Hand-over after the visit to an online toy and gadget brand.

They want a folding camera quadcopter drone with satellite positioning, for people buying their first serious one. They plan 50,000 a year at a shop price of about 149 euros, which leaves us 55 euros ex works. Their present drone comes back with broken arms, worn-out batteries and propellers that owners couldn't change.

What they ask for:
- Folded with propellers on, it fits a box space of 210 x 175 x 80 mm. The packed box survives a 1 m drop.
- Take-off mass is at most 500 g.
- It hovers for 16 minutes on a charge. At full throttle it lifts twice its weight.
- The pilot can turn the view in flight from level to straight down. Video goes to a phone over 5 GHz Wi-Fi and to a micro SD card.
- It holds its place by satellite outdoors and over a patterned floor indoors.
- It opens and folds by hand, with no more than 8 N at an arm's end, and stays open at full throttle.
- The battery comes out without tools. Release takes at most 10 N from one finger, a 20 N tug doesn't pull it out, and it can't go in the wrong way.
- It charges in or out of the drone from the charger they already stock: two lithium cells in series, 8.4 V, 1.5 A, three-way 2.5 mm JST XH balance plug. It must refuse charge below 0 °C and above 45 °C.
- Owners change propellers by hand. A repair desk changes an arm with one small screwdriver.
- The pilot can tell its heading at dusk from 50 m.
- It works with their 2.4 GHz handset, in dry weather from 0 to 40 °C.

Processes and suppliers are ours to choose.

---

**What the brief fixes first**

The charger fixes two cells in series, 7.4 V nominal. The box fixes the folded shape, and the hover time fixes propeller size. I plan for 420 g, a weight of 4.1 N. Each rotor then carries 1.03 N in hover, and I size it for 2.3 N at full throttle. In flight an arm sees that thrust and 0.028 N m of motor reaction. Knocks are harsher but unknown, so they go to test.

**Four rotors in a 175 mm wide space**

Motors stand 240 mm apart across and 175 mm along, with 156 mm propellers. Open, that sweeps 396 x 331 mm, so fixed arms are out. Folding one arm over another adds at least an arm's height of 13 mm to the 69.5 mm stack. That makes 82.5 mm, over the limit of 80.

So all arms lie at one height and fold side by side. The rear arm swings forward along the flank, and the front arm swings back outside it. A straight front arm would pass 15 mm from the centre of the rear motor pod, where 22 mm is needed (13.75 pod radius plus 8.3 half arm). The front arm is therefore cranked, and its pivot sits at x 50.5 against 43 for the rear. The price is four different arms and four covers, so eight shapes to tool.

**Sixteen minutes in the air**

Four 156 mm discs have 0.076 m² of area, so hover needs about 20 W of ideal power. With propeller, motor and electronics losses I allow 60 W. Two 2,700 mAh cells hold 20 Wh; with a fifth kept back, that gives 16 minutes. Propellers of 127 mm would fold more easily, but the power rises to about 74 W and the time drops to 13 minutes. Propellers over 175 mm would strike each other; 156 leaves 19 mm between tips.

The motor is a bought 1806 outrunner, 1,700 rpm per volt, on two 3 x 6 x 2.5 ball bearings. Its torque constant is 0.0056 N m/A, so 0.028 N m takes 5 A, or about 5.4 A with its idle current, of its rated 6 A. Full thrust needs about 11,000 rpm, or 6.5 V before losses. A fresh pack gives that; a nearly empty one doesn't.

The propeller sits on a round stud and a knurled seat under an M5 nut. Threads are right-hand on anticlockwise rotors and left-hand on the others, so a lagging propeller tightens its nut.

On plain studs either propeller would fit any motor, and a wrong one would flip the drone at take-off with its blades turning. So each stud is turned to our drawing with a round step at its foot, and each hub is bored to match: 6.6 mm wide and 3.6 mm high on anticlockwise rotors, 5.8 by 7.3 mm on the others. A wrong propeller stands at least 3.5 mm too high. Of the 4.2 mm of stud above a seated hub that leaves 0.7 mm at most, and the nut's thread starts 1 mm up, so it finds no hold. Over a right propeller it gets 3.2 mm, four turns.

**Arms that stay open without a lock**

A locking button on each arm would add pieces and one more thing to forget. Instead each arm root turns on a 7 mm post, and a spring presses a three-lobed acetal cam into grooves in the root. The spring gives 40 N (11.8 N/mm x 3.4 mm). The ramps rise 1.1 mm in 12°, so the holding torque is 40 N x 5.25 mm/rad = 0.21 N m, over seven times the motor's reaction. At both rest places the lobes are still 5° short of their seats, so the cam keeps pressing the arm home and takes up play.

The same spring holds the root down on a ring of 8.3 mm radius. Full thrust tips a rear arm with 2.3 N x 90 mm = 0.21 N m; the spring resists with 40 N x 8.3 mm = 0.33 N m.

The arm is a box 16.6 x 13 mm in two lapped halves. Even if the 1.6 mm upper half worked alone, thrust would stress it to about 6 MPa just outside the root (169 N mm over 30 mm³). For flight loads that lets me use ABS instead of a dearer glass-filled nylon. Strength against knocks isn't shown; if ABS arms break in those tests, they change to the nylon.

**Looking down at this price**

A three-axis stabiliser needs three motors and their control, which 55 euros won't carry. One tilt axis does what the brief asks. The camera sits in a two-part drum, turned by a 2 g servo through two equal 22-tooth gears. About 5 g within 13.5 mm of the axis needs under 0.001 N m; the servo gives 0.02. Looking straight down, the lens stays 1.5 mm above the belly's lowest face. A second, fixed camera watches the floor for indoor hold.

**A pack that slides out of the tail**

A hatch on top would cut the roof, which ties the four pivot posts together. The pack slides in from the tail instead, under the board tray. An off-centre rib lets it in one way up only, and wedges lead its socket onto the plug. A sprung rocker hooks behind the roof's tail wall. The charge socket is in the pack's end cap, reachable in or out of the drone. A thermistor on the cells lets the pack's board refuse charge.

**Wires past a hinge, aerials away from the pack**

Three motor leads and two light leads run inside each arm, pass the pivot one above another, and loop in the shoulder. A rubber clamp in the flank holds them before a six-way plug. A motor lead peaks at 5.4 A; the plug is rated 6.5 A. The main board floats on four grommets for its motion sensor's sake, so the battery plug is screwed to the tray and joined to the board by soft leads. The satellite module lies under the roof near the nose. The 2.4 GHz aerial lies low, ahead of the pack, and two 5 GHz aerials stand on the belly cover.

**Materials and tools for 50,000 a year**

Nearly all own plastic pieces are injection moulded. Shells, arms and pack are ABS, with 1.2 to 1.6 mm main walls and draft on deep features. Arms and covers open straight up and down, without slides; the roof needs one slide for the nose window. The nose lens and feet are smoked polycarbonate, so lamps shine through them. Propellers are glass-filled nylon. One foot and one pod light board serve all four corners.

**Assembly and the repair desk**

Arms, belly cover, tray, roof and battery are built separately. The lower shell takes the belly cover, tray, clamps and arms, then cams and springs. The roof's spigots enter the posts, and the pivot screws bite before the springs are squeezed. Changing an arm means taking out the pack and ten equal-headed screws, lifting the roof, taking out one spring and its cam, pulling one plug and lifting its leads out of the clamp.

**Check against the brief**

- Folded size: met, 191 x 158 x 70 mm in a space of 210 x 175 x 80, with the blades turned lengthways by hand and the rear arms folded first.
- Box drop: to be tested.
- Mass: met on the estimate, 420 g against 500.
- Hover: to be tested; 16 minutes by calculation, with no margin. A shortfall means larger cells and case, or a lighter drone.
- Lift: to be tested; 2.2 times the weight on a fresh pack, perhaps under two near empty. If so, the motor needs more rpm per volt, and its current a new sum.
- View: met, 0 to 90°. Gear play is about 1.3° and nothing steadies roll, so video will show it. A spring on the drum could take up the play but isn't in the model yet; the buyer must judge the roll from sample footage.
- Wi-Fi video, card recording, handset link and position hold: to be tested.
- Staying open: met, 0.21 against 0.028 N m.
- Folding force: to be tested; 3.3 N at a front motor before friction.
- Battery release: met, 7 N at mid-tab and 8.3 N at its front edge, fully pressed, against 10 N.
- Battery tug: met; 20 N bends the latch pins to 7 MPa, and ABS yields at about 40.
- Battery one way in: met by the rib, 2.7 mm proud where the tail opening leaves 2 mm of play.
- Charging and its temperature limits: to be tested on the bench.
- Propeller change: to be tested; 0.028 N m on a smooth 10.4 mm nut. Owners can mix up the two hands, but the steps on studs and hubs keep a wrong propeller from being fastened. They are round, so a right one can still lag and tighten its nut.
- Arm change: met, one screwdriver.
- Fewer broken arms and worn-out batteries: not shown. Arms await the knock tests, and the cells need a cycle-life test at the 8 A of hover.
- Heading at dusk: to be tested; white lamps in the nose, red under the arms.
- 0 to 40 °C: to be tested. The motor bells are closed, so measure their heat in hover.
- Cost: not costed; pieces, tools and assembly must be priced against the 55 euros before release. ABS, the single tilt axis, the shared feet and boards, and the buyer's own charger serve it.

Other weak spots: the belly clears the ground by only 5 mm, so long grass is out unless the feet grow; the folded height leaves 10 mm for that, and the buyer must say if it's wanted. An arm gives way only to a knock in its folding direction. The leads at the hinge need a folding endurance test.

design.py (build123d, millimetres) builds the pieces and their assembly, and ends with product, the parts list, where each made piece names the folder of its shop programs. Its other words: bodies: what moves as one, the first standing still; joins: how the copies of a body hold; joints: a tree, each at 0 in the pose drawn; stops: copies that meet at the end of a range; couples: gears, screws, belts and cables; followers: pushed along until they touch; springs: their two ends; cables: drawn only; order: each copy with the way it comes from, and how far; show: about six seconds of the product at work; yearly: how many are made in a year; spec: the ratings, loads, sizes and flows of such a product; drives: what moves each axis; tools: tool points with their payload; balances: it walks, flies, swims or balances. Part 1 of 3:

FILE: design.py
"""Folding GPS camera quadcopter. The nose points to -y; left and right are as seen from the front."""

from functools import cache
from math import acos, atan2, copysign, cos, degrees, dist, hypot, pi, radians, sin, tan

from build123d import *


# Mouldings
WALL = 1.4  # shells
THIN = 1.2  # arms and inner pieces
DRAFT, BOSS_DRAFT = 0.6, 0.9  # ribs and bores; long bosses and their holes
SHUT = 3.2  # edges of notches, where one half of the mould shuts on the other
REVEAL = 0.15  # shadow gap at the seams
LAP, LAP_PLAY = 1, 0.08  # a half lap closes each seam behind that gap
PANEL_DEPTH = 0.4  # sunk panels and label fields
BLEND, ARM_BLEND = 1, 2  # radii on the creases of the fuselage and of the arms
INSIDE_R = WALL / 2  # in the corners between walls

# Thread-forming screws, 1.7 mm
SCREW_D, HEAD_D, HEAD_H = 1.7, 3.2, 1.4
PILOT_D, CLEAR_D, SINK_D = 1.35, 2.0, 3.6
SMALL_SCREW_D, SMALL_PILOT_D, SMALL_CLEAR_D = 1.4, 1.1, 1.6  # for the video module's low bosses
BOSS_D, TUBE_D = 4.0, 5.6
SEAT = 1.5  # plastic under a screw's head

# Fuselage
HALF = 28.5
NOSE_Y, NOSE_HALF, CHEEK_Y, TAIL_Y = -98, 15, -85, 77
KEEL_Z, BELLY_Z, CHINE_Z, SEAM_Z, BROW_Z = 5, 8.5, 17.4, 29.5, 36
PLAN = [(NOSE_HALF, NOSE_Y), (HALF, CHEEK_Y), (HALF, TAIL_Y), (-HALF, TAIL_Y), (-HALF, CHEEK_Y), (-NOSE_HALF, NOSE_Y)]
BROW_LEAN, JAW_LEAN, BROW_STEP = 11, 7, 0.5
BELLY_HALF, KEEL_HALF, KEEL_FLAT, KEEL_STEP_Y = 21, 20.4, 17, -12.5
KEEL_END_Y, KEEL_END_HALF, KEEL_END_R = -3, 15, 3  # the tongue round the downward camera
CHIN = [(-95, 12), (-85, KEEL_Z)]  # y, z of the bevel under the nose
SPINE_HALF, CREASE_HALF = 15, 26
ROOF = [(-100, 52.9, 47.6), (-64, 55.9, 48.4), (-28, 56.7, 48.3), (8, 56, 47.7), (44, 53.8, 46.4), (80, 49.4, 43.6)]  # y, spine, crease
STEP_X, STEP_Y = (37, 41), -79.2  # the seam climbs to the brow between these x, ahead of this y
SHELL_SCREWS = [(25, -75.5), (25, -34), (25, 20)]
SLITS_X, SLITS_Y, SLIT_PITCH, SLIT_COUNT, SLIT = 18, -3, 9.6, 8, (4.2, 1)
LABELS_Y, LABEL = (24.5, 48.5), (27, 21.5)
TAIL_PAD_Y, TAIL_PAD, TAIL_PAD_STEM = 73, (12, 5, 2.8), (8, 2.4)

# Shoulders, right side; the last side of each outline lies inside the fuselage
SHOULDER = {"front": [(24, -86.2), (56, -77.5), (60, -71), (60.5, -54.5), (24, -32)], "rear": [(24, 15.3), (53.5, 50), (53, 67.5), (43, 76), (24, 76)]}
SHOULDER_Z, SHOULDER_BEVEL = 41, 3
SHOULDER_RISE, SHOULDER_CREASE_X = 1.5, 46  # the front shoulders climb toward the fuselage
MOUTH_GAP, MOUTH_EASE = 0.3, 0.17  # over and under an arm; beside it at the seam, from where the stops lean in to its flanks
DRAINS, DRAIN_D = [(34.5, -62.5), (36, 52.5)], 1.8
WIRE_NOTCH_Y, WIRE_NOTCH, WIRE_NOTCH_Z = {"front": -60, "rear": 60}, 8, (21.5, 32.5)
CLAMP_X = (26.8, 28.75)  # the cable clamp's groove takes the flank
PHASE_WIRE_D, CORE_D, WIRES_Z = 1.2, 0.8, (23.62, 24.44, 25.45, 26.66, 27.87)  # the five leads of an arm

# Nose lens and its light board
WINDOW = [(25.7, 38.6), (23, 46.8), (14.3, 51.6)]  # x, z
LENS_PROUD, LENS_FLANGE, LENS_FLANGE_Z = 0.3, 1.1, BROW_Z + LAP + 0.2
LENS_RIBS, LENS_RIB_PITCH = 6, 2
LENS_FIELD = [(15.8, 39.8), (23.8, 39.8), (21.9, 45.8), (15.8, 49.2)]  # sunk in each side pane
NOSE_BOARD, NOSE_BOARD_Y, NOSE_BOARD_Z, NOSE_SCREW_X = (28, 10, 1), -89.5, 45, 10.5
NOSE_BOARD_PADS = [(1.2, -2.5), (-1.2, -2.5)]
BOARD_CORNER = {"main": 2, "battery": 4, "nose": 1.5}

# Belly cover
COVER_TOP, COVER_WING = (11, 30.5), (16.5, 15.5)  # half width and height of its seam on the nose
COVER_SCREWS = [(21.8, -82.3, COVER_WING[1]), (10.6, -10, BELLY_Z)]  # x, y, height of the joint
HATCH_END_Y = -14  # opening in the lower shell
VENT_Y, VENT_PITCH, VENT = -61, 3.5, (1.2, 6.5)
GILL_Y, GILL_PITCH, GILLS = -49.5, 2.8, 8
CARD_Y, CARD_SLOT, CARD_SCALLOP_D = -25, 17, 12
FLOW_Y, FLOW_LENS_D = -10, 5.4  # downward camera
RESET = (-14, -69)

# Camera tilt
TILT_Y, TILT_Z, TILT_RANGE = -80, 20, 90
DRUM_R, DRUM_HALF, BARREL_R, BARREL_REACH = 9, 6.2, 6.1, 13.5
WELL_R, WELL_HALF, WELL_FLARE = 9.5, 6.6, 15
LENS_D, SENSOR = 8.8, 8.5
SENSOR_SEAT = SENSOR / 2 + 0.1
TRUNNION_D, TRUNNION_FLATS = 4.4, 3.2
MODULE, TEETH, GEAR_X, GEAR_W, BACKLASH = 0.8, 22, 9.4, 3, 0.2
SHAFT_END_X, GEAR_PILOT = GEAR_X + GEAR_W - 0.2, 5.6  # the shafts end short, so that the screws clamp the gears
SERVO_Y = TILT_Y + MODULE * TEETH
SERVO, SERVO_X, SERVO_AXIS, SPLINE_D = (13.5, 16, 8.2), 6.5, 4.1, 3.9  # 2 g servo
SERVO_RIB_X = 5.25
BRACKET_Z = TILT_Z + SERVO[2] / 2
FLEX_WAY = 9  # clear width in front of the video module for the camera's flat flex, which is 6 wide and 8 at its contacts
BRACKET_SCREWS = [(-11.5, -72), ((FLEX_WAY + BOSS_D) / 2, -45.5)]

# Arms, right side
PIVOT = {"front": (50.5, -61.5), "rear": (43, 59.5)}
MOTOR = {"front": (120, -87.5), "rear": (120, 87.5)}
CRANK_ANGLE, CRANK_AT, CRANK_R = -35, 33, 45  # the front arm leaves at this angle, then bends
FOLD = {"front": 110, "rear": -110}
STOWED = {"front": 99, "rear": -110}  # the front arm comes to rest on the rear one
ARM_HALF, ARM_BEVEL = 8.3, 2.6
ARM_LAP = 0.8
ARM_WALL, BRACE, BRACE_Z = 1.6, 1.1, 29  # the upper half and its crossed ribs
BRACE_ROOT, BRACE_SPAN = (6, 4.5), 16  # they start in the root and end this far past the screws
ARM_LOW_Z, ARM_SEAM_Z, ARM_TOP_Z = 22, 28.5, 35
ARM_SCREW_AT, ARM_SCREW_OFF = {"front": 29, "rear": 33}, 5.3
WIRE_EXIT = {"front": 130, "rear": 215}  # where the wires leave the root
POD_R, POD_LOW_Z, POD_TOP_Z = 13.75, 19.5, 35.2
POD_FLOOR_Z, MOTOR_Z, MOTOR_STEP, SOLE_Z = 29, 31, 0.6, 20.5  # the step centres the motor
POD_BOARD_D, POD_BOARD_T = 23.6, 0.8
POD_BOARD_Z = SOLE_Z + THIN + POD_BOARD_T
POD_BOARD_PADS = [(-4, 4), (-4, 1.6)]

# Fold joint, greased
ROOT_R, POST_D, POST_PLAY, POST_TOP_Z = 8.6, 6.9, 0.35, 37
SPIGOT_D, SPIGOT_Z = 4.2, 32  # the roof's spigots enter the posts, and their screws bite, before the springs are squeezed
CUP_D, CUP_Z, GROOVE_DEPTH = 13, 30.8, 1.1
LOBE_ANGLES, LOBE_TIP, LOBE_RAMP, OVER_CENTRE = (90, 210, 330), 14, 12, 5  # degrees; open or stowed, the cam is still on its ramp, and presses the arm home
CAM_D, CAM_H, CAM_PLAY, CAM_FLAT = 12.5, 1.5, 0.2, 5.6  # the flat keeps the stub of its gate off the cup
LUG_R, LUG_H, LUG_PLAY, LUG_SLOT, LUG_SLOT_Z = 2.45, 3.2, 0.15, 2, 30.7  # the cam's lugs slide in slots of the post
CAM_LIFT = GROOVE_DEPTH * OVER_CENTRE / LOBE_RAMP
CAM_Z = CUP_Z + CAM_PLAY + CAM_LIFT
SPRING_Z, SPRING_TOP_Z = CAM_Z + CAM_H, SHOULDER_Z - WALL
DETENT_SPRING = {"wire": 1.1, "outer": 9.6, "active_coils": 2, "free_length": 10, "fitted_length": round(SPRING_TOP_Z - SPRING_Z, 2)}  # 40 N, 0.21 N m on the arm

# Feet
FOOT_R, FOOT_Z, FOOT_SEAT_Z = 12.6, 14, 17.4
LEG_X, LEG_TOP, LEG_TIP, LEG_CORNER = 8, (8, 10), (6.4, 8), 1.7
PAD_H = 2.5
PAD_STEM_D, BARB, BARB_H = 2.6, 0.35, 1.3
FOOT_SCREW_R, FOOT_SCREW_ANGLES = 9.2, (60, 180, 300)

# Motors 1806, propellers and nuts
BELL_R, BELL_LOW, BELL_HIGH, PROP_SEAT = 12, 4.4, 12.6, 18  # heights over the motor's base
MOTOR_BASE_R, MOTOR_BASE_H, MOTOR_SCREW_R, MOTOR_TUBE_D, BEARING = 11.4, 3, 6, 7.6, (3, 6, 2.5)
MOTOR_TUBE_H, BEARINGS_Z = 12, (1, 9.5)
SHAFT_D, SHAFT_PITCH, STUD, SEAT_KNURL = 5, 0.8, 4.2, 16
PROP_Z = MOTOR_Z + PROP_SEAT
HUB_D, HUB_H = 13.4, 7.5
HUB_SPOKE = 2
STEP_PLAY = 0.2  # over a stud's step, so that the hub lands on the knurled seat
STUD_STEP = {"CCW": (6.6, 3.6), "CW": (5.8, HUB_H - STEP_PLAY)}  # width and height; a hub of the wrong hand stands too high for its nut
BLADE = [(4, 4.4, -4.4, 28, 3, 3.6), (12, 6.1, -6, 28, 2.6, 4), (21, 7.5, -8.6, 25, 2.3, 4.4), (31, 8, -10.1, 21, 2, 4.7), (44, 7.6, -9.4, 16.5, 1.7, 4.9),
         (57, 6.4, -7.2, 13.5, 1.45, 4.8), (67, 5, -5.1, 12, 1.25, 4.6), (73.5, 3.9, -3.6, 11, 1.1, 4.4), (76.5, 3, -2.6, 10.5, 1.05, 4.3),
         (78, 1.5, -1, 10.5, 1, 4.2)]  # radius, leading edge, trailing edge, pitch angle, thickness, height
AEROFOIL = [(0, 0.6, 0.4), (0.25, 1, 0.25), (0.85, 0.7, 0.35)]  # control points: share of the chord, back and face as shares of the thickness
TRAILING_EDGE = 0.5  # the least land that the mould fills
PROP_ANGLE = {"front": 44, "rear": -46}
NUT_D, NUT_H, NUT_ARC_R, NUT_TIP_R = 10.4, 13, 20, 1.7
NUT_DRILL_D, NUT_DRILL_DEPTH, NUT_THREAD = 4.2, 9.4, STUD + 3 * SHAFT_PITCH  # the tap's lead lies past the stud
NUT_RELIEF = 1  # the nut's plain mouth clears the thread's run-out, and the stud's end in a wrong hub

# Battery
PACK_Z, PACK_FRONT_Y, PACK_Y, PACK_END_Y = 25.3, -24, TAIL_Y + 0.2, 90
PACK_HALF, PACK_HIGH, PACK_DRAFT = 19.5, 11.3, 0.55  # half sizes at its front
KEY_X, KEY_Y, KEY_Z, KEY_W = 9.3, -3, 11.1, 0.9  # a rib underneath lets it in one way up only
CAP_Y = PACK_Y + 1.3
CAP_SECTION = [(18, BELLY_Z), (HALF - 0.1, CHINE_Z), (HALF - 0.1, BROW_Z), (26.8, 43.6), (SPINE_HALF, 49.7)]
CELL, CELL_Y = (34, 88, 9), -15
CELL_PAD, CELL_PAD_AT, CELL_PAD_SQUEEZE = (20, 30, 5), 49, 1.7  # drawn at its free size, half of the squeeze into the cell and half into the case
TAB_X, TABS_Z = 10, (19, 28)
LEAD_X, LEAD_Z, LEAD_D = 17.05, (24.1, 23.2), 2.3  # the main leads lie in the grooves between the cells' edges, which leaves 2.4 mm over the cells for swelling
THERMISTOR, THERMISTOR_AT = (3.6, 18, 0.5), 76
PLUG_Z, SOCKET, HOLDER_SCREW_X = 31.5, (15, 6, 6), 12
GAUGE_BOARD, GAUGE_Y, GAUGE_Z, GAUGE_SCREW_X = (52, 22, 1), 81.7, 26.7, 23.3
GAUGE_SEAT_Y, THERMISTOR_PADS = CAP_Y + 0.3, [(-5.6, -9.3), (-3.4, -9.3)]
BUTTON_Z, BUTTON_D, BUTTON_FLANGE_D, BUTTON_SUNK, SWITCH_H = 28, 6, 8, 0.5, 4.3
LAMP_Z, LAMP_PITCH, LAMP_D, LAMP_PLAY = 34.5, 5, 2.2, 0.3
CHARGE_Z, CHARGE_SOCKET, CHARGE_PITCH, CHARGE_PINS_OFF = 19.6, (9.9, 5.75, 7), 2.5, 0.525  # JST XH, three ways: the socket of a two-cell balance charger
RAIL_X = 12
GATE_X, GATE, GATE_RELIEF = 24.4, (5, 1.1), 0.6  # the shells' gates lie at the tail's seam, and the pack's flange is relieved over their stubs

# Battery latch, a rocker; only its tab shows
LATCH_HALF, LATCH_TAB_Y, LATCH_TAB_Z = 7.5, (79, 85.4), (47.6, 52)
LATCH_Y, LATCH_Z, LATCH_SWING, LATCH_PIN_D, LATCH_PIN_X = 63.5, 43, 8, 2.3, 5.5
TONGUE_HALF, TONGUE_Z, CATCH_Y, HOOK_H, HOOK_RAMP, HOOK_LEAN = 4, 45.5, TAIL_Y - 1.85, 1.4, 15, 10
CHEEK_HALF, CHEEK_FRONT_Y, SHELF_Z, LATCH_SPRING_Y = 6.9, 60.9, 39.7, 81.9
LATCH_SPRING = {"wire": 0.45, "outer": 3.6, "active_coils": 12, "free_length": 15, "fitted_length": round(LATCH_TAB_Z[1] - THIN - SHELF_Z, 2)}  # 4 N

# Tray, boards and modules
TRAY_Z, TRAY_LOW_Z, TRAY_HALF, TRAY_Y = 37.9, 27, PACK_HALF + 1.2, (-39, 58)
TRAY_SCREWS = [(24, -22), (24, 42)]
GUIDE_Y, GUIDE_PLAY, GUIDE_X = (PACK_FRONT_Y, -17, -9), 0.2, 13  # wedges that lead the pack onto the plug: flat, then a ramp
GROMMET_D, GROMMET_WAIST, GROMMET_BORE, GROMMET_LIP, GROMMET_SQUEEZE = 6.4, 4.8, 3.4, 1.6, 0.5  # drawn at their free size
MAIN_BOARD, MAIN_Y, MAIN_Z = (42, 114, 1.2), -3, TRAY_Z + THIN + GROMMET_LIP  # the rear plugs' leads turn aside ahead of the latch's cheeks
BOARD_POST_Z = MAIN_Z + MAIN_BOARD[2] + GROMMET_LIP - GROMMET_SQUEEZE
MAIN_HOLES = [(0, -35.5), (-16.5, 0), (16.5, 0), (0, 40)]
PLUG_Y, PLUG_PINS, PLUG_SCREW = -27.2, (-5.4, -1.8, 1.8, 5.4), (10.5, -28.1)
POWER_X, POWER_PADS_Y = 3.6, (-42, -47)  # soft leads run from the plug to the board, which floats on its grommets
ARM_SOCKET, ARM_SOCKET_X, ARM_WAY_PITCH, ARM_PLUG_OUT = (16, 7.7, 2), 11.2, 2, 2.5  # six ways at the board's corners, the first empty
ARM_WAYS = (5, 3, 6, 4, 2)  # the ways of an arm's five leads, alike in all four plugs: a light's lead lies between two phases
SOCKETS_X, WAYS = {"video": -9.5, "gps": 0, "nose": 8.3, "servo": 14.7}, {"video": 4, "gps": 6, "nose": 2, "servo": 3}
SOCKET_Y, SOCKET_H, WAY_PITCH, PLUG_OUT = -21.5, 4.2, 1.25, 1.5
RADIO_SOCKET = (-17.5, 10)
BARO, BARO_FOAM, BARO_WINDOW_D = (14.5, 10.5), (12, 12, 3), 5.4
SPREADER, PAD_CORNER = (18, 16, 0.8), 1
GPS_BOARD, GPS_Y, GPS_Z, GPS_SCREW_X = (30, 22, 1), -66, 48.3, 12.5
VIDEO_BOARD, VIDEO_Y, VIDEO_Z, VIDEO_SCREWS = (33, 27, 0.8), -28.5, 9.4, [(13.5, -18.5), (-13.5, -38.5)]
AERIAL_D, AERIAL_L, AERIAL_AT = 3.2, 24, (12.5, -47, 13.5)  # half-wave dipoles for 5.8 GHz, upright on the belly cover
RADIO_AERIAL_L, RADIO_AERIAL_AT, RADIO_CRADLES_Y = 55, (-17.3, -30, 16), (-65, -53)  # a half-wave dipole for 2.4 GHz, low down and ahead of the pack


def rise(run, angle):
    return run * tan(radians(angle))


def polar(origin, reach, angle, aside=0):
    """The point that lies reach from origin along angle, and aside to the left of that line."""
    c, s = cos(radians(angle)), sin(radians(angle))
    return origin[0] + reach * c - aside * s, origin[1] + reach * s + aside * c


def bearing_to(a, b):
    return degrees(atan2(b[1] - a[1], b[0] - a[0]))


def both_sides(points):
    return [(side * x, *rest) for x, *rest in points for side in (1, -1)]


def closed(half):
    """A symmetric outline from its right half, given from the bottom up."""
    return [*half, *((-x, y) for x, y in reversed(half))]


ENDS = ("front", "rear")
UP, DOWN, AHEAD, BEHIND, LEFT, RIGHT = [0, 0, 1], [0, 0, -1], [0, -1, 0], [0, 1, 0], [-1, 0, 0], [1, 0, 0]
KNEE = polar(PIVOT["front"], CRANK_AT, CRANK_ANGLE)
ROOT_ANGLE = {"front": CRANK_ANGLE, "rear": bearing_to(PIVOT["rear"], MOTOR["rear"])}
POD_ANGLE = {"front": bearing_to(KNEE, MOTOR["front"]), "rear": ROOT_ANGLE["rear"]}
ALONG_Y = Plane(origin=(0, 0, 0), x_dir=(1, 0, 0), z_dir=(0, -1, 0))  # outlines in x and z; heights run toward the nose


# ---------------------------------------------------------------- drafted features


def inset(points, by):
    """An anticlockwise outline with its sides moved inward, all by one size or each by its own."""
    by = by if isinstance(by, list) else [by] * len(points)
    lines = []
    for a, b, d in zip(points, [*points[1:], points[0]], by):
        nx, ny = polar((0, 0), 1, bearing_to(a, b) + 90)
        lines.append((nx, ny, nx * a[0] + ny * a[1] + d))
    return [((c * e - b * f) / (a * e - b * d), (a * f - c * d) / (a * e - b * d)) for (a, b, c), (d, e, f) in zip([lines[-1], *lines], lines)]


def prism(points, levels, plane=Plane.XY):
    """A faceted extrusion: the outline, set in at each (height, inset)."""
    rings = [[plane.from_local_coords((x, y, z)) for x, y in inset(points, by)] for z, by in levels]
    sides = [[a[i - 1], a[i], b[i], b[i - 1]] for a, b in zip(rings, rings[1:]) for i in range(len(points))]
    return Solid(Shell([Face(Wire.make_polygon(corners)) for corners in (rings[0], rings[-1], *sides)])).clean()


def rib(x0, x1, y0, y1, root, tip, draft=DRAFT, plane=Plane.XY):
    """A block of these sizes at its tip, which grows toward its root."""
    x0, x1 = sorted((x0, x1))
    return prism([(x0, y0), (x1, y0), (x1, y1), (x0, y1)], [(root, -rise(abs(tip - root), draft)), (tip, 0)], plane)


def peg(x, y, d, root, tip, draft=DRAFT, plane=Plane.XY):
    """A boss or a core pin, d across at its tip."""
    base = Plane(plane.from_local_coords((x, y, root)), z_dir=plane.z_dir * (1 if tip > root else -1))
    length = abs(tip - root)
    return Solid.make_cone(d / 2 + rise(length, draft), d / 2, length, base) if draft else Solid.make_cylinder(d / 2, length, base)


def pilot(x, y, mouth, floor, plane=Plane.XY, d=PILOT_D):
    """The hole for a thread-forming screw, with its lead-in."""
    way, narrow = (1 if floor > mouth else -1), d - 2 * rise(abs(floor - mouth) - 2, BOSS_DRAFT)
    return peg(x, y, narrow, mouth, floor, BOSS_DRAFT, plane) + peg(x, y, d, mouth - way * 0.1, mouth + way * 0.3, 35, plane)


def counterbore(x, y, mouth, joint, seat=SEAT):
    """The way of a screw from below, up to the joint that it clamps."""
    return peg(x, y, SINK_D, mouth, joint - seat) + peg(x, y, CLEAR_D, mouth, joint + 0.1, 0)


def flatted(d, flats, root, tip, plane=Plane.XY):
    """A round with two flats, which lie along x."""
    return peg(0, 0, d, root, tip, 0, plane) & rib(-d, d, -flats / 2, flats / 2, root, tip, 0, plane)


def pair(shape):
    return [shape, shape.mirror(Plane.YZ)]


def one(shape):
    """The single solid that a cut has left."""
    return max(shape.solids(), key=lambda s: s.volume)


def blended(solid, *hidden, radius=BLEND):
    """Rounds the creases of a faceted body, but not those of the faces that look the hidden ways."""
    solid = one(solid)
    shown = [face for face in solid.faces() if all(face.normal_at().get_angle(Vector(way)) > 5 for way in hidden)]
    normals = lambda edge: [face.normal_at(edge @ 0.5) for face in shown if edge in face.edges()]
    return solid.fillet(radius, [edge for edge in solid.edges() if len(sides := normals(edge)) == 2 and sides[0].get_angle(sides[1]) > 15])


def coved(solid, wall, *hidden):
    """Rounds the corners of the room behind a full wall. A body that ends within the wall stays sharp."""
    return blended(solid, *hidden, radius=INSIDE_R) if wall == WALL else solid


def cupped(room, radius=THIN / 2):
    """Rounds a room's floor into its walls."""
    return room.fillet(radius, room.faces().sort_by(Axis.Z)[0].edges())


# ---------------------------------------------------------------- the skin; wall > 0 gives the room inside it


def round_plan(nose, flank, tail):
    return [nose, flank, tail, flank, nose, nose]


def upper_sides(wall=0.0):
    lean = rise(60 - BROW_Z, BROW_LEAN)
    return prism(PLAN, [(SEAM_Z - bool(wall), wall), (BROW_Z, wall + 0.15), (60, round_plan(wall + 0.15 + lean, wall + 0.15 + lean, wall + 0.55))])


@cache
def upper_hull(wall=0.0):
    """The flanks and nose facets under the arched spine with its two bevels."""
    sections = []
    for y, spine, crease in ROOF:
        slope = (spine - crease) / (CREASE_HALF - SPINE_HALF)
        half = [(30, 20), (30, spine - slope * (30 - SPINE_HALF) - wall * hypot(1, slope)), (SPINE_HALF - 0.3 * wall, spine - wall)]
        sections.append(Wire.make_polygon([(x, y, z) for x, z in closed(half)]))
    hull = one(Solid.make_loft(sections) & upper_sides(wall))
    return coved(hull, wall, DOWN) if wall else blended(hull, DOWN)


def jaw_level(z, half, wall, tail=0.0):
    return z, round_plan(wall + BROW_STEP + rise(BROW_Z - z, JAW_LEAN), HALF - half, wall + tail + rise(SEAM_Z - z, 1))


def chin_cut(solid, wall):
    (y0, z0), (y1, z1) = CHIN
    return solid.split(Plane((0, y0, z0), x_dir=(1, 0, 0), z_dir=(0, z0 - z1, y1 - y0)).offset(wall))


@cache
def lower_hull(wall=0.0):
    levels = [jaw_level(BELLY_Z + wall, BELLY_HALF - 0.5 * wall, wall), jaw_level(CHINE_Z + 0.3 * wall, HALF - 0.2 - wall, wall),
              jaw_level(BROW_Z + 2 * bool(wall), HALF + 0.1 - wall, wall)]
    hull = chin_cut(prism(PLAN, levels), wall)
    return coved(hull, wall, UP) if wall else blended(hull, UP, DOWN)


@cache
def keel(wall=0.0):
    """What stands out under the belly."""
    end, top = TAIL_Y - KEEL_STEP_Y - 0.4, 11 if wall else BELLY_Z
    levels = [jaw_level(KEEL_Z + wall, KEEL_FLAT - 0.4 * wall, wall, end + 1), jaw_level(BELLY_Z, KEEL_HALF - 1.4 * wall, wall, end)]
    body = chin_cut(prism(PLAN, levels + [jaw_level(top, KEEL_HALF - 1.4 * wall + 0.1, wall, end)] * bool(wall)), wall)
    outline = Wire.make_rect(2 * (KEEL_END_HALF - wall), 30 - 2 * wall, Plane((0, KEEL_END_Y - 15, top), x_dir=RIGHT, z_dir=DOWN))
    tongue = Solid.extrude_taper(Face(outline.fillet_2d(KEEL_END_R - wall, outline.vertices())), (0, 0, KEEL_Z + wall - top), 5)
    return one((cupped(one(body), INSIDE_R) if wall == WALL else body if wall else blended(body, UP, [0, 1, -0.28])) + tongue)


def shoulder_level(end, z, by, wall, brow=0.0):
    """The root stays in the fuselage; the room inside ends at the flank."""
    root = HALF - SHOULDER[end][0][0] + rise(abs(z - SEAM_Z), 1) if wall == WALL else 0
    return z, [by + wall + brow] + [by + wall] * 3 + [root]


@cache
def upper_shoulder(end, wall=0.0):
    eave, top = SHOULDER_Z - SHOULDER_BEVEL - 0.4 * wall, SHOULDER_Z - wall
    levels = [shoulder_level(end, SEAM_Z - bool(wall), 0, wall), shoulder_level(end, eave, 0.15, wall), shoulder_level(end, top + 2, top + 2.15 - eave, wall)]
    climb = [(SHOULDER_CREASE_X, top), (20, top + SHOULDER_RISE * 1.3)] if end == "front" else [(20, top)]
    section = Face(Wire.make_polygon([(x, -100, z) for x, z in [(20, 20), (70, 20), (70, top), *climb]]))
    if end == "front" and wall in (0, WALL):
        section = section.fillet_2d(20 * BLEND, section.vertices().filter_by_position(Axis.X, 21, 69))
    shoulder = one(prism(SHOULDER[end], levels) & Solid.extrude(section, (0, 200, 0)))
    return coved(shoulder, wall, DOWN) if wall else blended(shoulder, DOWN, LEFT)


@cache
def lower_shoulder(end, wall=0.0):
    eave, sole = CHINE_Z + SHOULDER_BEVEL + 0.4 * wall, CHINE_Z + wall
    brow = 0.15 * (end == "front")
    top = shoulder_level(end, SEAM_Z, 0, wall, brow)[1]
    levels = [shoulder_level(end, sole, 0.15 + eave - sole, wall, brow), shoulder_level(end, eave, 0.15, wall, brow),
              (BROW_Z + 2 * bool(wall), [by - (0.14 if wall else 0.1) for by in top])]
    shoulder = prism(SHOULDER[end], levels)
    return coved(shoulder, wall, UP) if wall else blended(shoulder, UP, LEFT)


def shoulders(half, wall=0.0):
    return [s for end in ENDS for s in pair(half(end, wall))]


@cache
def below_seam(gap=0.0):
    """All that lies under the seam between the shells, which steps up to the brow round the nose."""
    step = closed([(STEP_X[1] + gap, SEAM_Z + gap), (STEP_X[0] + gap, BROW_Z + gap)])
    nose = prism(step, [(-STEP_Y - 1, 0), (150, 0)], ALONG_Y) & rib(-60, 60, -160, STEP_Y + gap - 0.1, 20, 40, 1)
    return one(rib(-110, 110, -150, 130, -40, SEAM_Z + gap, 0) + nose)


@cache
def upper_core(wall):
    return upper_hull(wall).fuse(*shoulders(upper_shoulder, wall))


@cache
def mouth(end):
    """The opening that an arm sweeps in its shoulder. Its two ends are the arm's stops."""
    first, last = sorted((ROOT_ANGLE[end], ROOT_ANGLE[end] + FOLD[end]))
    at, between = PIVOT[end], (first + last) / 2
    corners = [polar(at, -ARM_HALF / sin(radians(last - between)), between), polar(at, 34, first, -ARM_HALF), polar(at, 45, between), polar(at, 34, last, ARM_HALF)]
    low, high, bevel = ARM_LOW_Z - MOUTH_GAP, ARM_TOP_Z + MOUTH_GAP, ARM_BEVEL - 0.2
    flank = lambda z: rise(abs(z - SEAM_Z), SHUT) - MOUTH_EASE
    return prism(corners, [(low, bevel), (low + ARM_BEVEL, flank(low + ARM_BEVEL)), (SEAM_Z, flank(SEAM_Z)), (high - ARM_BEVEL, flank(high - ARM_BEVEL)), (high, bevel)])


def mouths():
    return [s for end in ENDS for s in pair(mouth(end))]


def pivots():
    return both_sides(PIVOT.values())


def pad_ring(x, y, root, tip):
    """The ring that an arm's root bears on."""
    return peg(x, y, 2 * ROOT_R - 0.6, root, tip) - peg(x, y, CUP_D + 0.6, tip, root)


def window():
    """The nose lens's outline, drawn back through the wall."""
    return prism(closed(WINDOW), [(82, 0.15), (102, -0.15)], ALONG_Y)


def upper_openings():
    """Notches that are open to the seam: battery, latch and wires."""
    pack = rib(-TRAY_HALF, TRAY_HALF, TAIL_Y - 3, TAIL_Y + 1, SEAM_Z - 1, TRAY_Z, SHUT)
    latch = rib(-CHEEK_HALF - 0.4, CHEEK_HALF + 0.4, TAIL_Y - 3, TAIL_Y + 1, SEAM_Z - 1, TONGUE_Z + 0.2, SHUT)
    wires = [s for y in WIRE_NOTCH_Y.values() for s in pair(rib(25, 30, y - WIRE_NOTCH / 2, y + WIRE_NOTCH / 2, SEAM_Z - 1, WIRE_NOTCH_Z[1], 2))]
    return [pack, latch, *wires]


def lower_openings():
    over = SEAM_Z + LAP + 1
    pack = rib(-TRAY_HALF, TRAY_HALF, TAIL_Y - 3, TAIL_Y + 1, over, 12.9, SHUT)
    key = rib(KEY_X - 1.5, KEY_X + 1.5, TAIL_Y - 3, TAIL_Y + 1, over, BELLY_Z + WALL + 0.15, SHUT)
    wires = [s for y in WIRE_NOTCH_Y.values() for s in pair(rib(25, 30, y - WIRE_NOTCH / 2, y + WIRE_NOTCH / 2, over, WIRE_NOTCH_Z[0], 2))]
    return [pack, key, *wires]


def cover_wings(gap=0.0):
    return rib(-40, 40, -120, STEP_Y + gap, 0, COVER_WING[1] + gap, SHUT)


def cover_nose(gap=0.0):
    """The part of the nose that belongs to the belly cover."""
    return prism(closed([(COVER_WING[0], COVER_WING[1] - 0.1), COVER_TOP]), [(88, -gap), (120, -gap)], ALONG_Y)


def pack_floor(y):
    """Height of the battery's underside, which has draft."""
    return PACK_Z - PACK_HIGH - rise(y - PACK_FRONT_Y, PACK_DRAFT)


# ---------------------------------------------------------------- fuselage


def make_upper_shell():
    core = upper_core(WALL / 2)
    with BuildPart() as shell:
        add([upper_hull(), *shoulders(upper_shoulder)])
        add([upper_hull(WALL), *shoulders(upper_shoulder, WALL), *upper_openings(), *mouths(), below_seam(REVEAL), window()], mode=Mode.SUBTRACT)
        add(core & below_seam(LAP + LAP_PLAY), mode=Mode.SUBTRACT)  # the lap's rebate
        # a groove parts each shoulder's top from the fuselage
        for y0, y1, z in ((-76, -44, SHOULDER_Z + SHOULDER_RISE - 0.3), (34, 71, SHOULDER_Z)):
            add(pair(rib(30, 31, y0, y1, z + 1, z - PANEL_DEPTH, 20)), mode=Mode.SUBTRACT)
        # the brow's crease runs on across the front shoulders
        root, corner = SHOULDER["front"][:2]
        along = Plane((*root, BROW_Z), x_dir=polar((0, 0), 1, bearing_to(root, corner) + 90), z_dir=polar((0, 0), 1, bearing_to(root, corner)))
        add(pair(prism([(-0.3, -0.6), (0.33, 0), (-0.3, 0.6)], [(12, 0), (36, 0)], along)), mode=Mode.SUBTRACT)
        # bosses, and the spigots and pad rings over the arms
        bosses = [peg(x, y, BOSS_D + 0.4, 52, SEAM_Z, BOSS_DRAFT) for x, y in both_sides(SHELL_SCREWS)]
        bosses += [peg(x, y, BOSS_D, 58, GPS_Z + GPS_BOARD[2]) for x, y in both_sides([(GPS_SCREW_X, GPS_Y)])]
        for x, y in pivots():
            bosses += [peg(x, y, SPIGOT_D, SHOULDER_Z + 1, SPIGOT_Z), pad_ring(x, y, SHOULDER_Z + 1, ARM_TOP_Z + 0.2)]
        add([one(boss & core) for boss in bosses])
        add([pilot(x, y, SEAM_Z, SEAM_Z + 7) for x, y in both_sides(SHELL_SCREWS)], mode=Mode.SUBTRACT)
        add([pilot(x, y, SPIGOT_Z, SHOULDER_Z - WALL) for x, y in pivots()], mode=Mode.SUBTRACT)
        add([pilot(x, y, GPS_Z + GPS_BOARD[2], GPS_Z + 6.6) for x, y in both_sides([(GPS_SCREW_X, GPS_Y)])], mode=Mode.SUBTRACT)
    return shell.part


def shell_counterbores():
    return [counterbore(x, y, BELLY_Z, SEAM_Z) for x, y in both_sides(SHELL_SCREWS)] + [counterbore(x, y, CHINE_Z - 1, SPIGOT_Z) for x, y in pivots()]


def hatch():
    """The belly's opening over the cover, with a bay for the downward camera and a way for the memory card."""
    bay = rib(-6.5, 6.5, -20, KEEL_END_Y - 1, BELLY_Z - 1, BELLY_Z + 1.5, 1)
    card = rib(-23, -17, CARD_Y - 6, CARD_Y + 6, BELLY_Z - 1, BELLY_Z + 0.45, 10)
    return rib(-18.2, 18.2, -90, HATCH_END_Y, BELLY_Z - 1, BELLY_Z + 1.5, 1) + bay + card


def pivot_post():
    """Its top is a socket for the roof's spigot, slotted for the cam's lugs. Ribs tie its foot to the pad ring."""
    with BuildPart() as post:
        add(peg(0, 0, POST_D, CHINE_Z + 1, POST_TOP_Z, 0.5))
        with PolarLocations(0, 3, 30, 180):
            add(rib(-CUP_D / 2 - 0.8, CUP_D / 2 + 0.8, -0.5, 0.5, CHINE_Z + 1, ARM_LOW_Z - 0.4))
        add([peg(0, 0, SPIGOT_D + 0.2, POST_TOP_Z + 1, SPIGOT_Z), peg(0, 0, SPIGOT_D + 0.2, POST_TOP_Z + 0.1, POST_TOP_Z - 0.5, 30)], mode=Mode.SUBTRACT)
        slot = rib(1, POST_D, -LUG_SLOT / 2, LUG_SLOT / 2, POST_TOP_Z + 1, LUG_SLOT_Z, 0.5) - peg(0, 0, 2 * LUG_R - 0.3, LUG_SLOT_Z - 1, SPIGOT_Z, 0.5)
        add([Rot(0, 0, angle) * slot for angle in LOBE_ANGLES], mode=Mode.SUBTRACT)
    return post.part


def make_lower_shell():
    core = lower_hull(WALL / 2).fuse(*shoulders(lower_shoulder, WALL / 2))
    (wing_x, wing_y, wing_z), (rear_x, rear_y, _) = COVER_SCREWS
    with BuildPart() as shell:
        add([lower_hull(), *shoulders(lower_shoulder)])
        add(below_seam(), mode=Mode.INTERSECT)
        add((upper_core(WALL / 2 + LAP_PLAY) & below_seam(LAP)) - below_seam())  # the lap's tongue
        add([lower_hull(WALL), *shoulders(lower_shoulder, WALL), *lower_openings(), *mouths(), hatch(), cover_wings(REVEAL), cover_nose(REVEAL)], mode=Mode.SUBTRACT)
        # sunk panels and drains under the shoulders, label fields and cooling slits under the battery
        for end in ENDS:
            add(pair(prism(inset(SHOULDER[end], [5.8, 5.3, 5.3, 5.3, 7]), [(CHINE_Z - 0.1, -0.1), (CHINE_Z + PANEL_DEPTH, 0.4)])), mode=Mode.SUBTRACT)
        add([peg(x, y, DRAIN_D, CHINE_Z, CHINE_Z + WALL + 0.1) for x, y in both_sides(DRAINS)], mode=Mode.SUBTRACT)
        with BuildSketch(Plane.XY.offset(BELLY_Z)):
            with Locations(*[(0, y) for y in LABELS_Y]):
                RectangleRounded(*LABEL, 2.5)
        extrude(amount=PANEL_DEPTH, taper=30, mode=Mode.SUBTRACT)
        with BuildSketch(Plane.XY.offset(BELLY_Z)):
            with Locations((0, SLITS_Y + SLIT_PITCH * (SLIT_COUNT - 1) / 2)), GridLocations(2 * SLITS_X, SLIT_PITCH, 2, SLIT_COUNT):
                Rectangle(*SLIT)
            with Locations((0, TAIL_PAD_Y)):
                SlotOverall(*TAIL_PAD_STEM)
        extrude(amount=WALL + 0.1, mode=Mode.SUBTRACT)
        # screw tubes, bosses, pad rings and battery rails
        inside = [peg(x, y, TUBE_D, BELLY_Z, SEAM_Z) for x, y in both_sides(SHELL_SCREWS)]
        inside += [peg(x, y, BOSS_D, BELLY_Z, TRAY_LOW_Z) for x, y in both_sides(TRAY_SCREWS)]
        inside += [s for x, y in TRAY_SCREWS for s in pair(rib(x, HALF, y - 0.5, y + 0.5, BELLY_Z, TRAY_LOW_Z - 1))]
        inside += [peg(x, rear_y, BOSS_D, BELLY_Z, 13.5) for x in (rear_x, -rear_x)]
        inside += [pad_ring(x, y, CHINE_Z, ARM_LOW_Z) for x, y in pivots()]
        slope = prism([(-5, 0), (TAIL_Y, 0), (TAIL_Y, pack_floor(TAIL_Y) - 0.05), (-5, pack_floor(-5) - 0.05)], [(-20, 0), (20, 0)], Plane.YZ)
        inside += pair(one(rib(RAIL_X - 0.5, RAIL_X + 0.5, -3, TAIL_Y - 1, BELLY_Z, 14) & slope))
        add([one(feature & core) for feature in inside])
        post = pivot_post()
        add([Pos(x, y) * post for x, y in pivots()])
        # cradles for the radio's aerial
        x, _, z = RADIO_AERIAL_AT
        for y in RADIO_CRADLES_Y:
            cradle = rib(-HALF, x + AERIAL_D / 2 + THIN, y - 0.5, y + 0.5, BELLY_Z + WALL, z + 1) & core
            add(one(cradle - rib(x - AERIAL_D / 2, x + AERIAL_D / 2, y - 2, y + 2, z + 2, z - AERIAL_D / 2)))
        # bosses for the cover's wings, with the ribs that back the nose lens
        backing = rib(wing_x - 0.5, wing_x + 0.5, -92, wing_y + 1.6, wing_z + REVEAL, 44)
        backing = (backing & lower_hull(WALL / 2) & rib(0, 40, -99, 0, 0, BROW_Z, 0)) + (backing & upper_sides(WALL + LENS_FLANGE + 0.1))
        add(pair(one(peg(wing_x, wing_y, BOSS_D + 0.2, wing_z, wing_z + 8.2) + backing)))
        add([pilot(x, y, z, z + 7) for x, y, z in both_sides(COVER_SCREWS)], mode=Mode.SUBTRACT)
        add([pilot(x, y, TRAY_LOW_Z, TRAY_LOW_Z - 7) for x, y in both_sides(TRAY_SCREWS)] + shell_counterbores(), mode=Mode.SUBTRACT)
    return shell.part


@cache
def well(wall=0.0):
    """The flared slot that the camera's barrel swings in, from level to straight down."""
    half, far = WELL_HALF + wall, 20
    wide = half + rise(far - WELL_R, WELL_FLARE)
    axis = Vector(0, TILT_Y, TILT_Z)
    section = Face(Wire.make_polygon([axis + (x, -r, 0) for x, r in closed([(half, WELL_R), (wide, far)])]))
    hood = peg(0, TILT_Z, 2 * half, far - TILT_Y, WELL_R - TILT_Y, WELL_FLARE, ALONG_Y).split(Plane.XY.offset(TILT_Z))
    heel = peg(0, TILT_Y, 2 * half, TILT_Z - far, TILT_Z - WELL_R, WELL_FLARE).split(ALONG_Y.offset(-TILT_Y), Keep.BOTTOM)
    return one(Solid.revolve(section, TILT_RANGE, Axis(axis, (1, 0, 0))).fuse(hood, heel))


def drum_room():
    """Between the cheek plates, behind the slot."""
    swing = peg(TILT_Y, TILT_Z, 2 * WELL_R, -12, 12, 0, Plane.YZ) + rib(-12, 12, TILT_Y - WELL_R, TILT_Y, 40, TILT_Z, SHUT)
    return one((swing + rib(-12, 12, TILT_Y, -70, TILT_Z - WELL_R, 40, 0)) & rib(-WELL_HALF, WELL_HALF, -99, -60, 40, 10))


def cover_counterbores():
    return [counterbore(x, y, KEEL_Z - 1, z, SEAT + 0.3) for x, y, z in both_sides(COVER_SCREWS)]


def card_slot():
    """With a scallop for the fingernail."""
    return rib(-24, -17.2, CARD_Y - CARD_SLOT / 2, CARD_Y + CARD_SLOT / 2, BELLY_Z + 1, 6.8, 10) + peg(-22, CARD_Y, CARD_SCALLOP_D, BELLY_Z + 1, KEEL_Z + 1, 10)


def make_belly_cover():
    skin = one(lower_hull() + keel())
    core = lower_hull(WALL / 2) + keel(WALL / 2)
    with BuildPart() as cover:
        add([keel(), one(lower_hull() & (cover_wings() + cover_nose()))])
        add([lower_hull(WALL), keel(WALL)], mode=Mode.SUBTRACT)
        # the camera's well, and the cheek plates that carry its trunnions
        plates = pair(rib(WELL_HALF + 0.1, WELL_HALF + WALL, TILT_Y - WELL_R - 1, TILT_Y + 5.5, KEEL_Z, TILT_Z))
        add([one(well(WALL) & skin), *(one(plate & core) for plate in plates)])
        add([well(), drum_room(), peg(TILT_Y, TILT_Z, TRUNNION_D + 0.2, -9, 9, 0, Plane.YZ)], mode=Mode.SUBTRACT)
        # servo cradles, posts, screw tubes and the downward camera's frame
        y0, y1 = SERVO_Y - SERVO_AXIS - 0.1, SERVO_Y - SERVO_AXIS + SERVO[1] + 0.1
        cradle = rib(SERVO_RIB_X - 0.5, SERVO_RIB_X + 0.5, y0 - 1.5, y1 + 1.5, KEEL_Z + 1, TILT_Z) - rib(0, 9, y0, y1, TILT_Z + 1, TILT_Z - SERVO[2] / 2)
        add(pair(cradle) + [peg(x, y, BOSS_D - 0.4, KEEL_Z + 1, BRACKET_Z) for x, y in BRACKET_SCREWS] + [peg(x, y, BOSS_D, KEEL_Z + 1, VIDEO_Z) for x, y in VIDEO_SCREWS])
        add([one(peg(x, y, TUBE_D - 0.2, KEEL_Z, z) & core) for x, y, z in both_sides(COVER_SCREWS)])
        add([rib(x, x + 1, FLOW_Y - 3, FLOW_Y + 3, KEEL_Z + 1, 10) for x in (4.1, -5.1)])
        # slit tubes that the video aerials stand in
        x, y, z = AERIAL_AT
        tube = peg(x, y, TUBE_D - 0.2, KEEL_Z + 1, z + 6) - peg(x, y, AERIAL_D + 0.05, z + 7, z) - rib(x - 0.7, x + 0.7, y - 1.4, y + 4, z + 7, KEEL_Z + WALL + 0.5)
        add(pair(one(tube)))
        add([pilot(x, y, BRACKET_Z, BRACKET_Z - 6) for x, y in BRACKET_SCREWS] + [pilot(x, y, VIDEO_Z, KEEL_Z + 0.7, d=SMALL_PILOT_D) for x, y in VIDEO_SCREWS], mode=Mode.SUBTRACT)
        add([*cover_counterbores(), card_slot()], mode=Mode.SUBTRACT)
        # vents, gills, the downward camera's eye, the reset hole and the hole in the well's hood
        with BuildSketch(Plane.XY.offset(KEEL_Z)):
            with Locations((0, VENT_Y)), GridLocations(VENT_PITCH, 1, 5, 1):
                Rectangle(*VENT)
            with Locations((0, FLOW_Y)):
                Circle(FLOW_LENS_D / 2 + 0.1)
            with Locations(RESET):
                Circle(0.6)
        extrude(amount=WALL, mode=Mode.SUBTRACT)
        with BuildSketch(Plane.XY.offset(KEEL_Z)):
            with Locations((0, GILL_Y)), GridLocations(2 * 18.3, GILL_PITCH, 2, GILLS):
                Rectangle(2.2, 1)
        extrude(amount=BELLY_Z - KEEL_Z + 1, mode=Mode.SUBTRACT)
        add([peg(0, FLOW_Y, FLOW_LENS_D, KEEL_Z - 0.1, KEEL_Z + 0.5, 45), peg(0, TILT_Y - 12.5, 2.2, TILT_Z, COVER_TOP[1], 0)], mode=Mode.SUBTRACT)
    return cover.part


def lens_layer(outer, inner):
    return upper_sides(outer) - upper_sides(inner)

def make_nose_lens():
    outline = prism(closed(WINDOW), [(82, 0.14), (102, 0.2)], ALONG_Y)
    side, sill = COVER_SCREWS[0][0], WINDOW[0][1]
    flange = [(side + 1.5, LENS_FLANGE_Z), (side + 1.5, 45), (side - 2, 45), (side - 2, sill + 1)]
    with BuildPart() as lens:
        add(one(outline & lens_layer(-LENS_PROUD, WALL + 0.05)))
        add(pair(one(prism(LENS_FIELD, [(82, 0.3), (102, -0.3)], ALONG_Y) & lens_layer(-1, PANEL_DEPTH - LENS_PROUD))), mode=Mode.SUBTRACT)
        # louvre ribs across the middle, between two upright bars
        bar_x = WINDOW[2][0] - 0.6
        ribs = [rib(-bar_x, bar_x, z - 0.5, z + 0.5, 90, 102, 0, ALONG_Y) for z in (sill + 1.5 + k * LENS_RIB_PITCH for k in range(LENS_RIBS))]
        ribs += pair(rib(bar_x - 0.6, bar_x + 0.4, sill + 0.4, WINDOW[2][1] - 0.4, 90, 102, 0, ALONG_Y))
        add(one(Solid.fuse(*ribs) & lens_layer(-LENS_PROUD - 0.6, 0.5)))
        # flange behind the window's sill and bosses for the light board
        add(one(prism(closed(flange), [(80, 0), (102, 0)], ALONG_Y) & lens_layer(WALL + 0.05, WALL + 0.05 + LENS_FLANGE)))
        for x in (NOSE_SCREW_X, -NOSE_SCREW_X):
            add(one(peg(x, NOSE_BOARD_Z, BOSS_D, 100, -NOSE_BOARD_Y, 1, ALONG_Y) & upper_sides(1)))
            add(pilot(x, NOSE_BOARD_Z, -NOSE_BOARD_Y, -NOSE_BOARD_Y + 5.6, ALONG_Y), mode=Mode.SUBTRACT)
    return lens.part


def make_tail_pad():
    with BuildPart() as pad:
        with BuildSketch():
            RectangleRounded(*TAIL_PAD[:2], 1.5)
        extrude(amount=-TAIL_PAD[2], taper=5)
        fillet(pad.faces().sort_by(Axis.Z)[0].edges(), 0.6)
        # the stem, whose barb is pushed through the belly
        with BuildSketch():
            SlotOverall(*TAIL_PAD_STEM)
        extrude(amount=WALL)
        with BuildSketch(Plane.XY.offset(WALL)):
            SlotOverall(*(size + 2 * BARB for size in TAIL_PAD_STEM))
        extrude(amount=BARB_H)
        chamfer(pad.faces().sort_by(Axis.Z)[-1].edges(), BARB + 0.4)
    return pad.part


def make_cable_clamp():
    """Slides into the flank's notch and pinches an arm's leads in its slit, which narrows for the two thin ones."""
    (inner, outer), (low, high), half = CLAMP_X, WIRE_NOTCH_Z, WIRE_NOTCH / 2
    with BuildPart() as clamp:
        add(rib(inner - 0.5, outer + 0.5, -half + 0.1, half - 0.1, low, high))
        add([rib(x, x + 1, -half - 1.2, half + 1.2, low, high) for x in (inner - 1.12, outer + 0.12)])
        for d, lowest in ((PHASE_WIRE_D, WIRES_Z[2]), (CORE_D, WIRES_Z[0])):
            add(rib(inner - 2, outer + 2, -0.4 * d, 0.4 * d, high + 1, lowest - d / 2 - 0.1), mode=Mode.SUBTRACT)
    return clamp.part


# ---------------------------------------------------------------- arms; the origin lies under the pivot


FOOT_HOLES = [polar((0, 0), FOOT_SCREW_R, angle) for angle in FOOT_SCREW_ANGLES]
MOTOR_HOLES = [polar((0, 0), MOTOR_SCREW_R, angle) for angle in (0, 120, 240)]


def pod_at(end):
    return MOTOR[end][0] - PIVOT[end][0], MOTOR[end][1] - PIVOT[end][1]


def pod_frame(end):
    """x points outward along the arm."""
    return Location((*pod_at(end), 0), POD_ANGLE[end])


@cache
def arm_path(end):
    if end == "rear":
        return Wire([Edge.make_line((0, 0), pod_at(end))])
    knee = polar((0, 0), CRANK_AT, CRANK_ANGLE)
    cut = rise(CRANK_R, (POD_ANGLE[end] - CRANK_ANGLE) / 2)
    a, b = polar(knee, -cut, CRANK_ANGLE), polar(knee, cut, POD_ANGLE[end])
    return Wire([Edge.make_line((0, 0), a), Edge.make_tangent_arc(a, polar((0, 0), 1, CRANK_ANGLE), b), Edge.make_line(b, pod_at(end))])


def on_arm(end, reach, aside=0.0):
    """A point beside the arm's centre line, and the line's heading there."""
    share = reach / arm_path(end).length
    at, way = arm_path(end) @ share, arm_path(end) % share
    heading = degrees(atan2(way.Y, way.X))
    return (*polar((at.X, at.Y), 0, heading, aside), heading)


def arm_screws(end):
    return [on_arm(end, ARM_SCREW_AT[end], side * ARM_SCREW_OFF)[:2] for side in (1, -1)]


def foot_screws(end):
    return [polar(pod_at(end), FOOT_SCREW_R, POD_ANGLE[end] + angle) for angle in FOOT_SCREW_ANGLES]


def swept(end, half_section, blend=0.0):
    """blend rounds the corners that lie off the seam."""
    across = Plane((0, 0, 0), x_dir=polar((0, 0), 1, ROOT_ANGLE[end] + 90), z_dir=polar((0, 0), 1, ROOT_ANGLE[end]))
    section = Face(Wire.make_polygon([across.from_local_coords(p) for p in closed(half_section)]))
    if blend:
        section = section.fillet_2d(blend, [corner for corner in section.vertices() if abs(corner.Z - ARM_SEAM_Z) > 1])
    return Solid.sweep(section, arm_path(end))


def beam(end, crown, wall=0.0):
    """One half of the bevelled beam, from the seam to its top or bottom at the height crown."""
    way, half = (1 if crown > ARM_SEAM_Z else -1), ARM_HALF - wall
    section = [(half, ARM_SEAM_Z - way * bool(wall)), (half - 0.1, crown - way * (ARM_BEVEL + 0.4 * wall)), (half - 0.1 - ARM_BEVEL + 0.6 * wall, crown - way * wall)]
    return swept(end, section, INSIDE_R * (wall == THIN) if wall else ARM_BLEND)


def arm_rooms(end):
    """The wire channel, the room under the motor's seat and the window for the motor's leads."""
    pod = pod_at(end)
    channel = beam(end, ARM_TOP_Z, ARM_WALL) - peg(0, 0, 2 * ROOT_R - 1.2, 40, 25, 1) - peg(*pod, 2 * POD_R - 0.8, 40, POD_FLOOR_Z, 1)
    leads = pod_frame(end) * rib(-POD_R - 2, -BELL_R + 0.2, -2.8, 2.8, ARM_SEAM_Z - 1, ARM_TOP_Z - ARM_WALL - 0.1, 2)
    return [one(channel), peg(*pod, 2 * (POD_R - ARM_WALL), ARM_SEAM_Z - 1, POD_FLOOR_Z, 1), leads]


def arm_outline(end, by, root, tip):
    """Beam, root and pod at the seam, set in, with draft from root to tip."""
    half = ARM_HALF - by
    return swept(end, [(half + 0.02, root), (half, tip)]).fuse(peg(0, 0, 2 * (ROOT_R - by), root, tip, 1), peg(*pod_at(end), 2 * (POD_R - by), root, tip, 1))


def wire_exit(end):
    return Rot(0, 0, WIRE_EXIT[end]) * rib(6, ROOT_R + 1, -3, 3, ARM_SEAM_Z + 1, ARM_LOW_Z + THIN, SHUT)


def arm_tongue(end):
    """The lap that closes the two channels to a box. It stops at the screws' tubes and at the wires' exit."""
    low = ARM_SEAM_Z - ARM_LAP
    gaps = [wire_exit(end), *(peg(x, y, TUBE_D + 0.3, low - 1, ARM_SEAM_Z + 1) for x, y in arm_screws(end))]
    return arm_outline(end, WALL / 2 + LAP_PLAY, ARM_SEAM_Z, low).cut(arm_outline(end, ARM_WALL - 0.1, low - 0.1, ARM_SEAM_Z + 0.1), *gaps)


def braces(end):
    """Crossed ribs from the screws' bosses to the root and to the walls, which stiffen the open channel."""
    ribs = []
    for reach, aside in (BRACE_ROOT, (ARM_SCREW_AT[end] + BRACE_SPAN, ARM_HALF - 1)):
        for side in (1, -1):
            a, b = on_arm(end, ARM_SCREW_AT[end], side * ARM_SCREW_OFF)[:2], on_arm(end, reach, -side * aside)[:2]
            ribs.append(Location((*a, 0), bearing_to(a, b)) * rib(0, dist(a, b), -BRACE / 2, BRACE / 2, ARM_TOP_Z, BRACE_Z))
    return [one(brace & beam(end, ARM_TOP_Z, THIN / 2)) for brace in ribs]


def lobes(tip=LOBE_TIP):
    """The cam's three lobes, which hang from z = 0. Their ramps are helical."""
    deep = GROOVE_DEPTH + CAM_PLAY
    flank = tip / 2 + LOBE_RAMP * deep / GROOVE_DEPTH
    sections = [Wire.make_polygon([(*polar((0, 0), r, angle), z) for r, z in ((2, low), (8, low), (8, 0.2), (2, 0.2))])
                for angle, low in ((-flank, 0), (-tip / 2, -deep), (tip / 2, -deep), (flank, 0))]
    return [Rot(0, 0, angle) * Solid.make_loft(sections, True) for angle in LOBE_ANGLES]


def grooves(end):
    """A lobe would seat fully just past the open stop, and in the next groove just past the stowed place. Each groove spans both seats."""
    past, pitch = copysign(OVER_CENTRE, FOLD[end]), copysign(360 / len(LOBE_ANGLES), FOLD[end])
    first, second = -past, STOWED[end] + past - pitch
    return [Location((0, 0, CUP_Z + CAM_PLAY), -(first + second) / 2) * lobe for lobe in lobes(LOBE_TIP + abs(first - second))]


def make_arm(end):
    pod = pod_at(end)
    with BuildPart() as arm:
        add([beam(end, ARM_TOP_Z), peg(0, 0, 2 * ROOT_R - 0.2, ARM_SEAM_Z, ARM_TOP_Z, 1), peg(*pod, 2 * POD_R - 0.2, ARM_SEAM_Z, POD_TOP_Z, 1)])
        chamfer(arm.edges().group_by(Axis.Z)[-1], 0.15)
        # wire channel, and the rooms over and under the motor's seat
        add([*arm_rooms(end), peg(*pod, 2 * BELL_R + 0.6, POD_TOP_Z + 1, MOTOR_Z + MOTOR_STEP, 1), peg(*pod, 2 * MOTOR_BASE_R + 0.2, POD_TOP_Z, MOTOR_Z, 1)], mode=Mode.SUBTRACT)
        add(arm_tongue(end))
        with BuildSketch(Plane(pod_frame(end)).offset(POD_FLOOR_Z)):
            Circle(3)
            with Locations(*MOTOR_HOLES):
                Circle(1.1)
        extrude(amount=MOTOR_Z - POD_FLOOR_Z, mode=Mode.SUBTRACT)
        # the root's bore, and its cup with the grooves of the open and the stowed detent
        add([peg(0, 0, POST_D + POST_PLAY, ARM_SEAM_Z - 1, ARM_TOP_Z, 0), peg(0, 0, CUP_D, ARM_TOP_Z + 1, CUP_Z)], mode=Mode.SUBTRACT)
        cup = peg(0, 0, CUP_D - 0.1, CUP_Z + 1, CUP_Z - 2, 0)
        add([one(groove & cup) for groove in grooves(end)], mode=Mode.SUBTRACT)
        # ribs, and bosses for the cover's and the foot's screws
        add(braces(end))
        add([one(peg(x, y, BOSS_D + 0.2, ARM_TOP_Z, ARM_SEAM_Z, BOSS_DRAFT) & beam(end, ARM_TOP_Z, THIN / 2)) for x, y in arm_screws(end)])
        add([peg(x, y, BOSS_D, POD_FLOOR_Z + 0.1, POD_BOARD_Z, BOSS_DRAFT) for x, y in foot_screws(end)])
        add([pilot(x, y, ARM_SEAM_Z, ARM_TOP_Z - 1.3) for x, y in arm_screws(end)], mode=Mode.SUBTRACT)
        add([pilot(x, y, POD_BOARD_Z, POD_FLOOR_Z) for x, y in foot_screws(end)], mode=Mode.SUBTRACT)
    return arm.part


def arm_cover_rooms(end):
    """The channel, the ring round the root's sleeve, the wires' exit, the lap's rebate and the pod."""
    rebate = arm_outline(end, WALL / 2, ARM_SEAM_Z + 0.1, ARM_SEAM_Z - ARM_LAP - LAP_PLAY)
    return [beam(end, ARM_LOW_Z, THIN), cupped(peg(0, 0, 2 * (ROOT_R - THIN), ARM_SEAM_Z + 1, ARM_LOW_Z + THIN)), wire_exit(end), rebate,
            cupped(peg(*pod_at(end), 2 * (POD_R - THIN) - 0.3, ARM_SEAM_Z + 1, SOLE_Z + THIN, 1), 0.5)]


def make_arm_cover(end):
    pod = pod_at(end)
    with BuildPart() as cover:
        add([beam(end, ARM_LOW_Z), peg(0, 0, 2 * ROOT_R - 0.2, ARM_SEAM_Z, ARM_LOW_Z, 1), peg(*pod, 2 * POD_R - 0.3, ARM_SEAM_Z, POD_LOW_Z, 1)])
        chamfer(cover.edges().group_by(Axis.Z)[0], 0.25)
        add([*arm_cover_rooms(end), peg(*pod, 2 * FOOT_R + 0.15, POD_LOW_Z - 1, SOLE_Z, 1)], mode=Mode.SUBTRACT)
        add(rib(-20, 100, -50, 50, ARM_SEAM_Z + 1, ARM_SEAM_Z - REVEAL, 0), mode=Mode.SUBTRACT)
        # sleeve round the pivot post, screw tubes and the window for the light
        add(peg(0, 0, POST_D + 2.4, ARM_LOW_Z + 0.5, ARM_SEAM_Z))
        add([one(peg(x, y, TUBE_D, ARM_LOW_Z, ARM_SEAM_Z) & beam(end, ARM_LOW_Z, 0.2)) for x, y in arm_screws(end)])
        add([peg(0, 0, POST_D + POST_PLAY, ARM_LOW_Z - 1, ARM_SEAM_Z + 0.1, 0.5), peg(0, 0, POST_D, ARM_LOW_Z - 0.1, ARM_LOW_Z + 0.7, 35)], mode=Mode.SUBTRACT)
        add([counterbore(x, y, ARM_LOW_Z - 1, ARM_SEAM_Z) for x, y in arm_screws(end)], mode=Mode.SUBTRACT)
        with BuildSketch(Plane(pod_frame(end)).offset(SOLE_Z)):
            Circle(7)
            with Locations(*FOOT_HOLES):
                Circle(CLEAR_D / 2)
        extrude(amount=THIN, mode=Mode.SUBTRACT)
    return cover.part


def make_front_right_arm():
    return make_arm("front")


def make_front_left_arm():
    return mirror(make_arm("front"), Plane.YZ)


def make_rear_right_arm():
    return make_arm("rear")


def make_rear_left_arm():
    return mirror(make_arm("rear"), Plane.YZ)


def make_front_right_arm_cover():
    return make_arm_cover("front")


def make_front_left_arm_cover():
    return mirror(make_arm_cover("front"), Plane.YZ)


def make_rear_right_arm_cover():
    return make_arm_cover("rear")


def make_rear_left_arm_cover():
    return mirror(make_arm_cover("rear"), Plane.YZ)
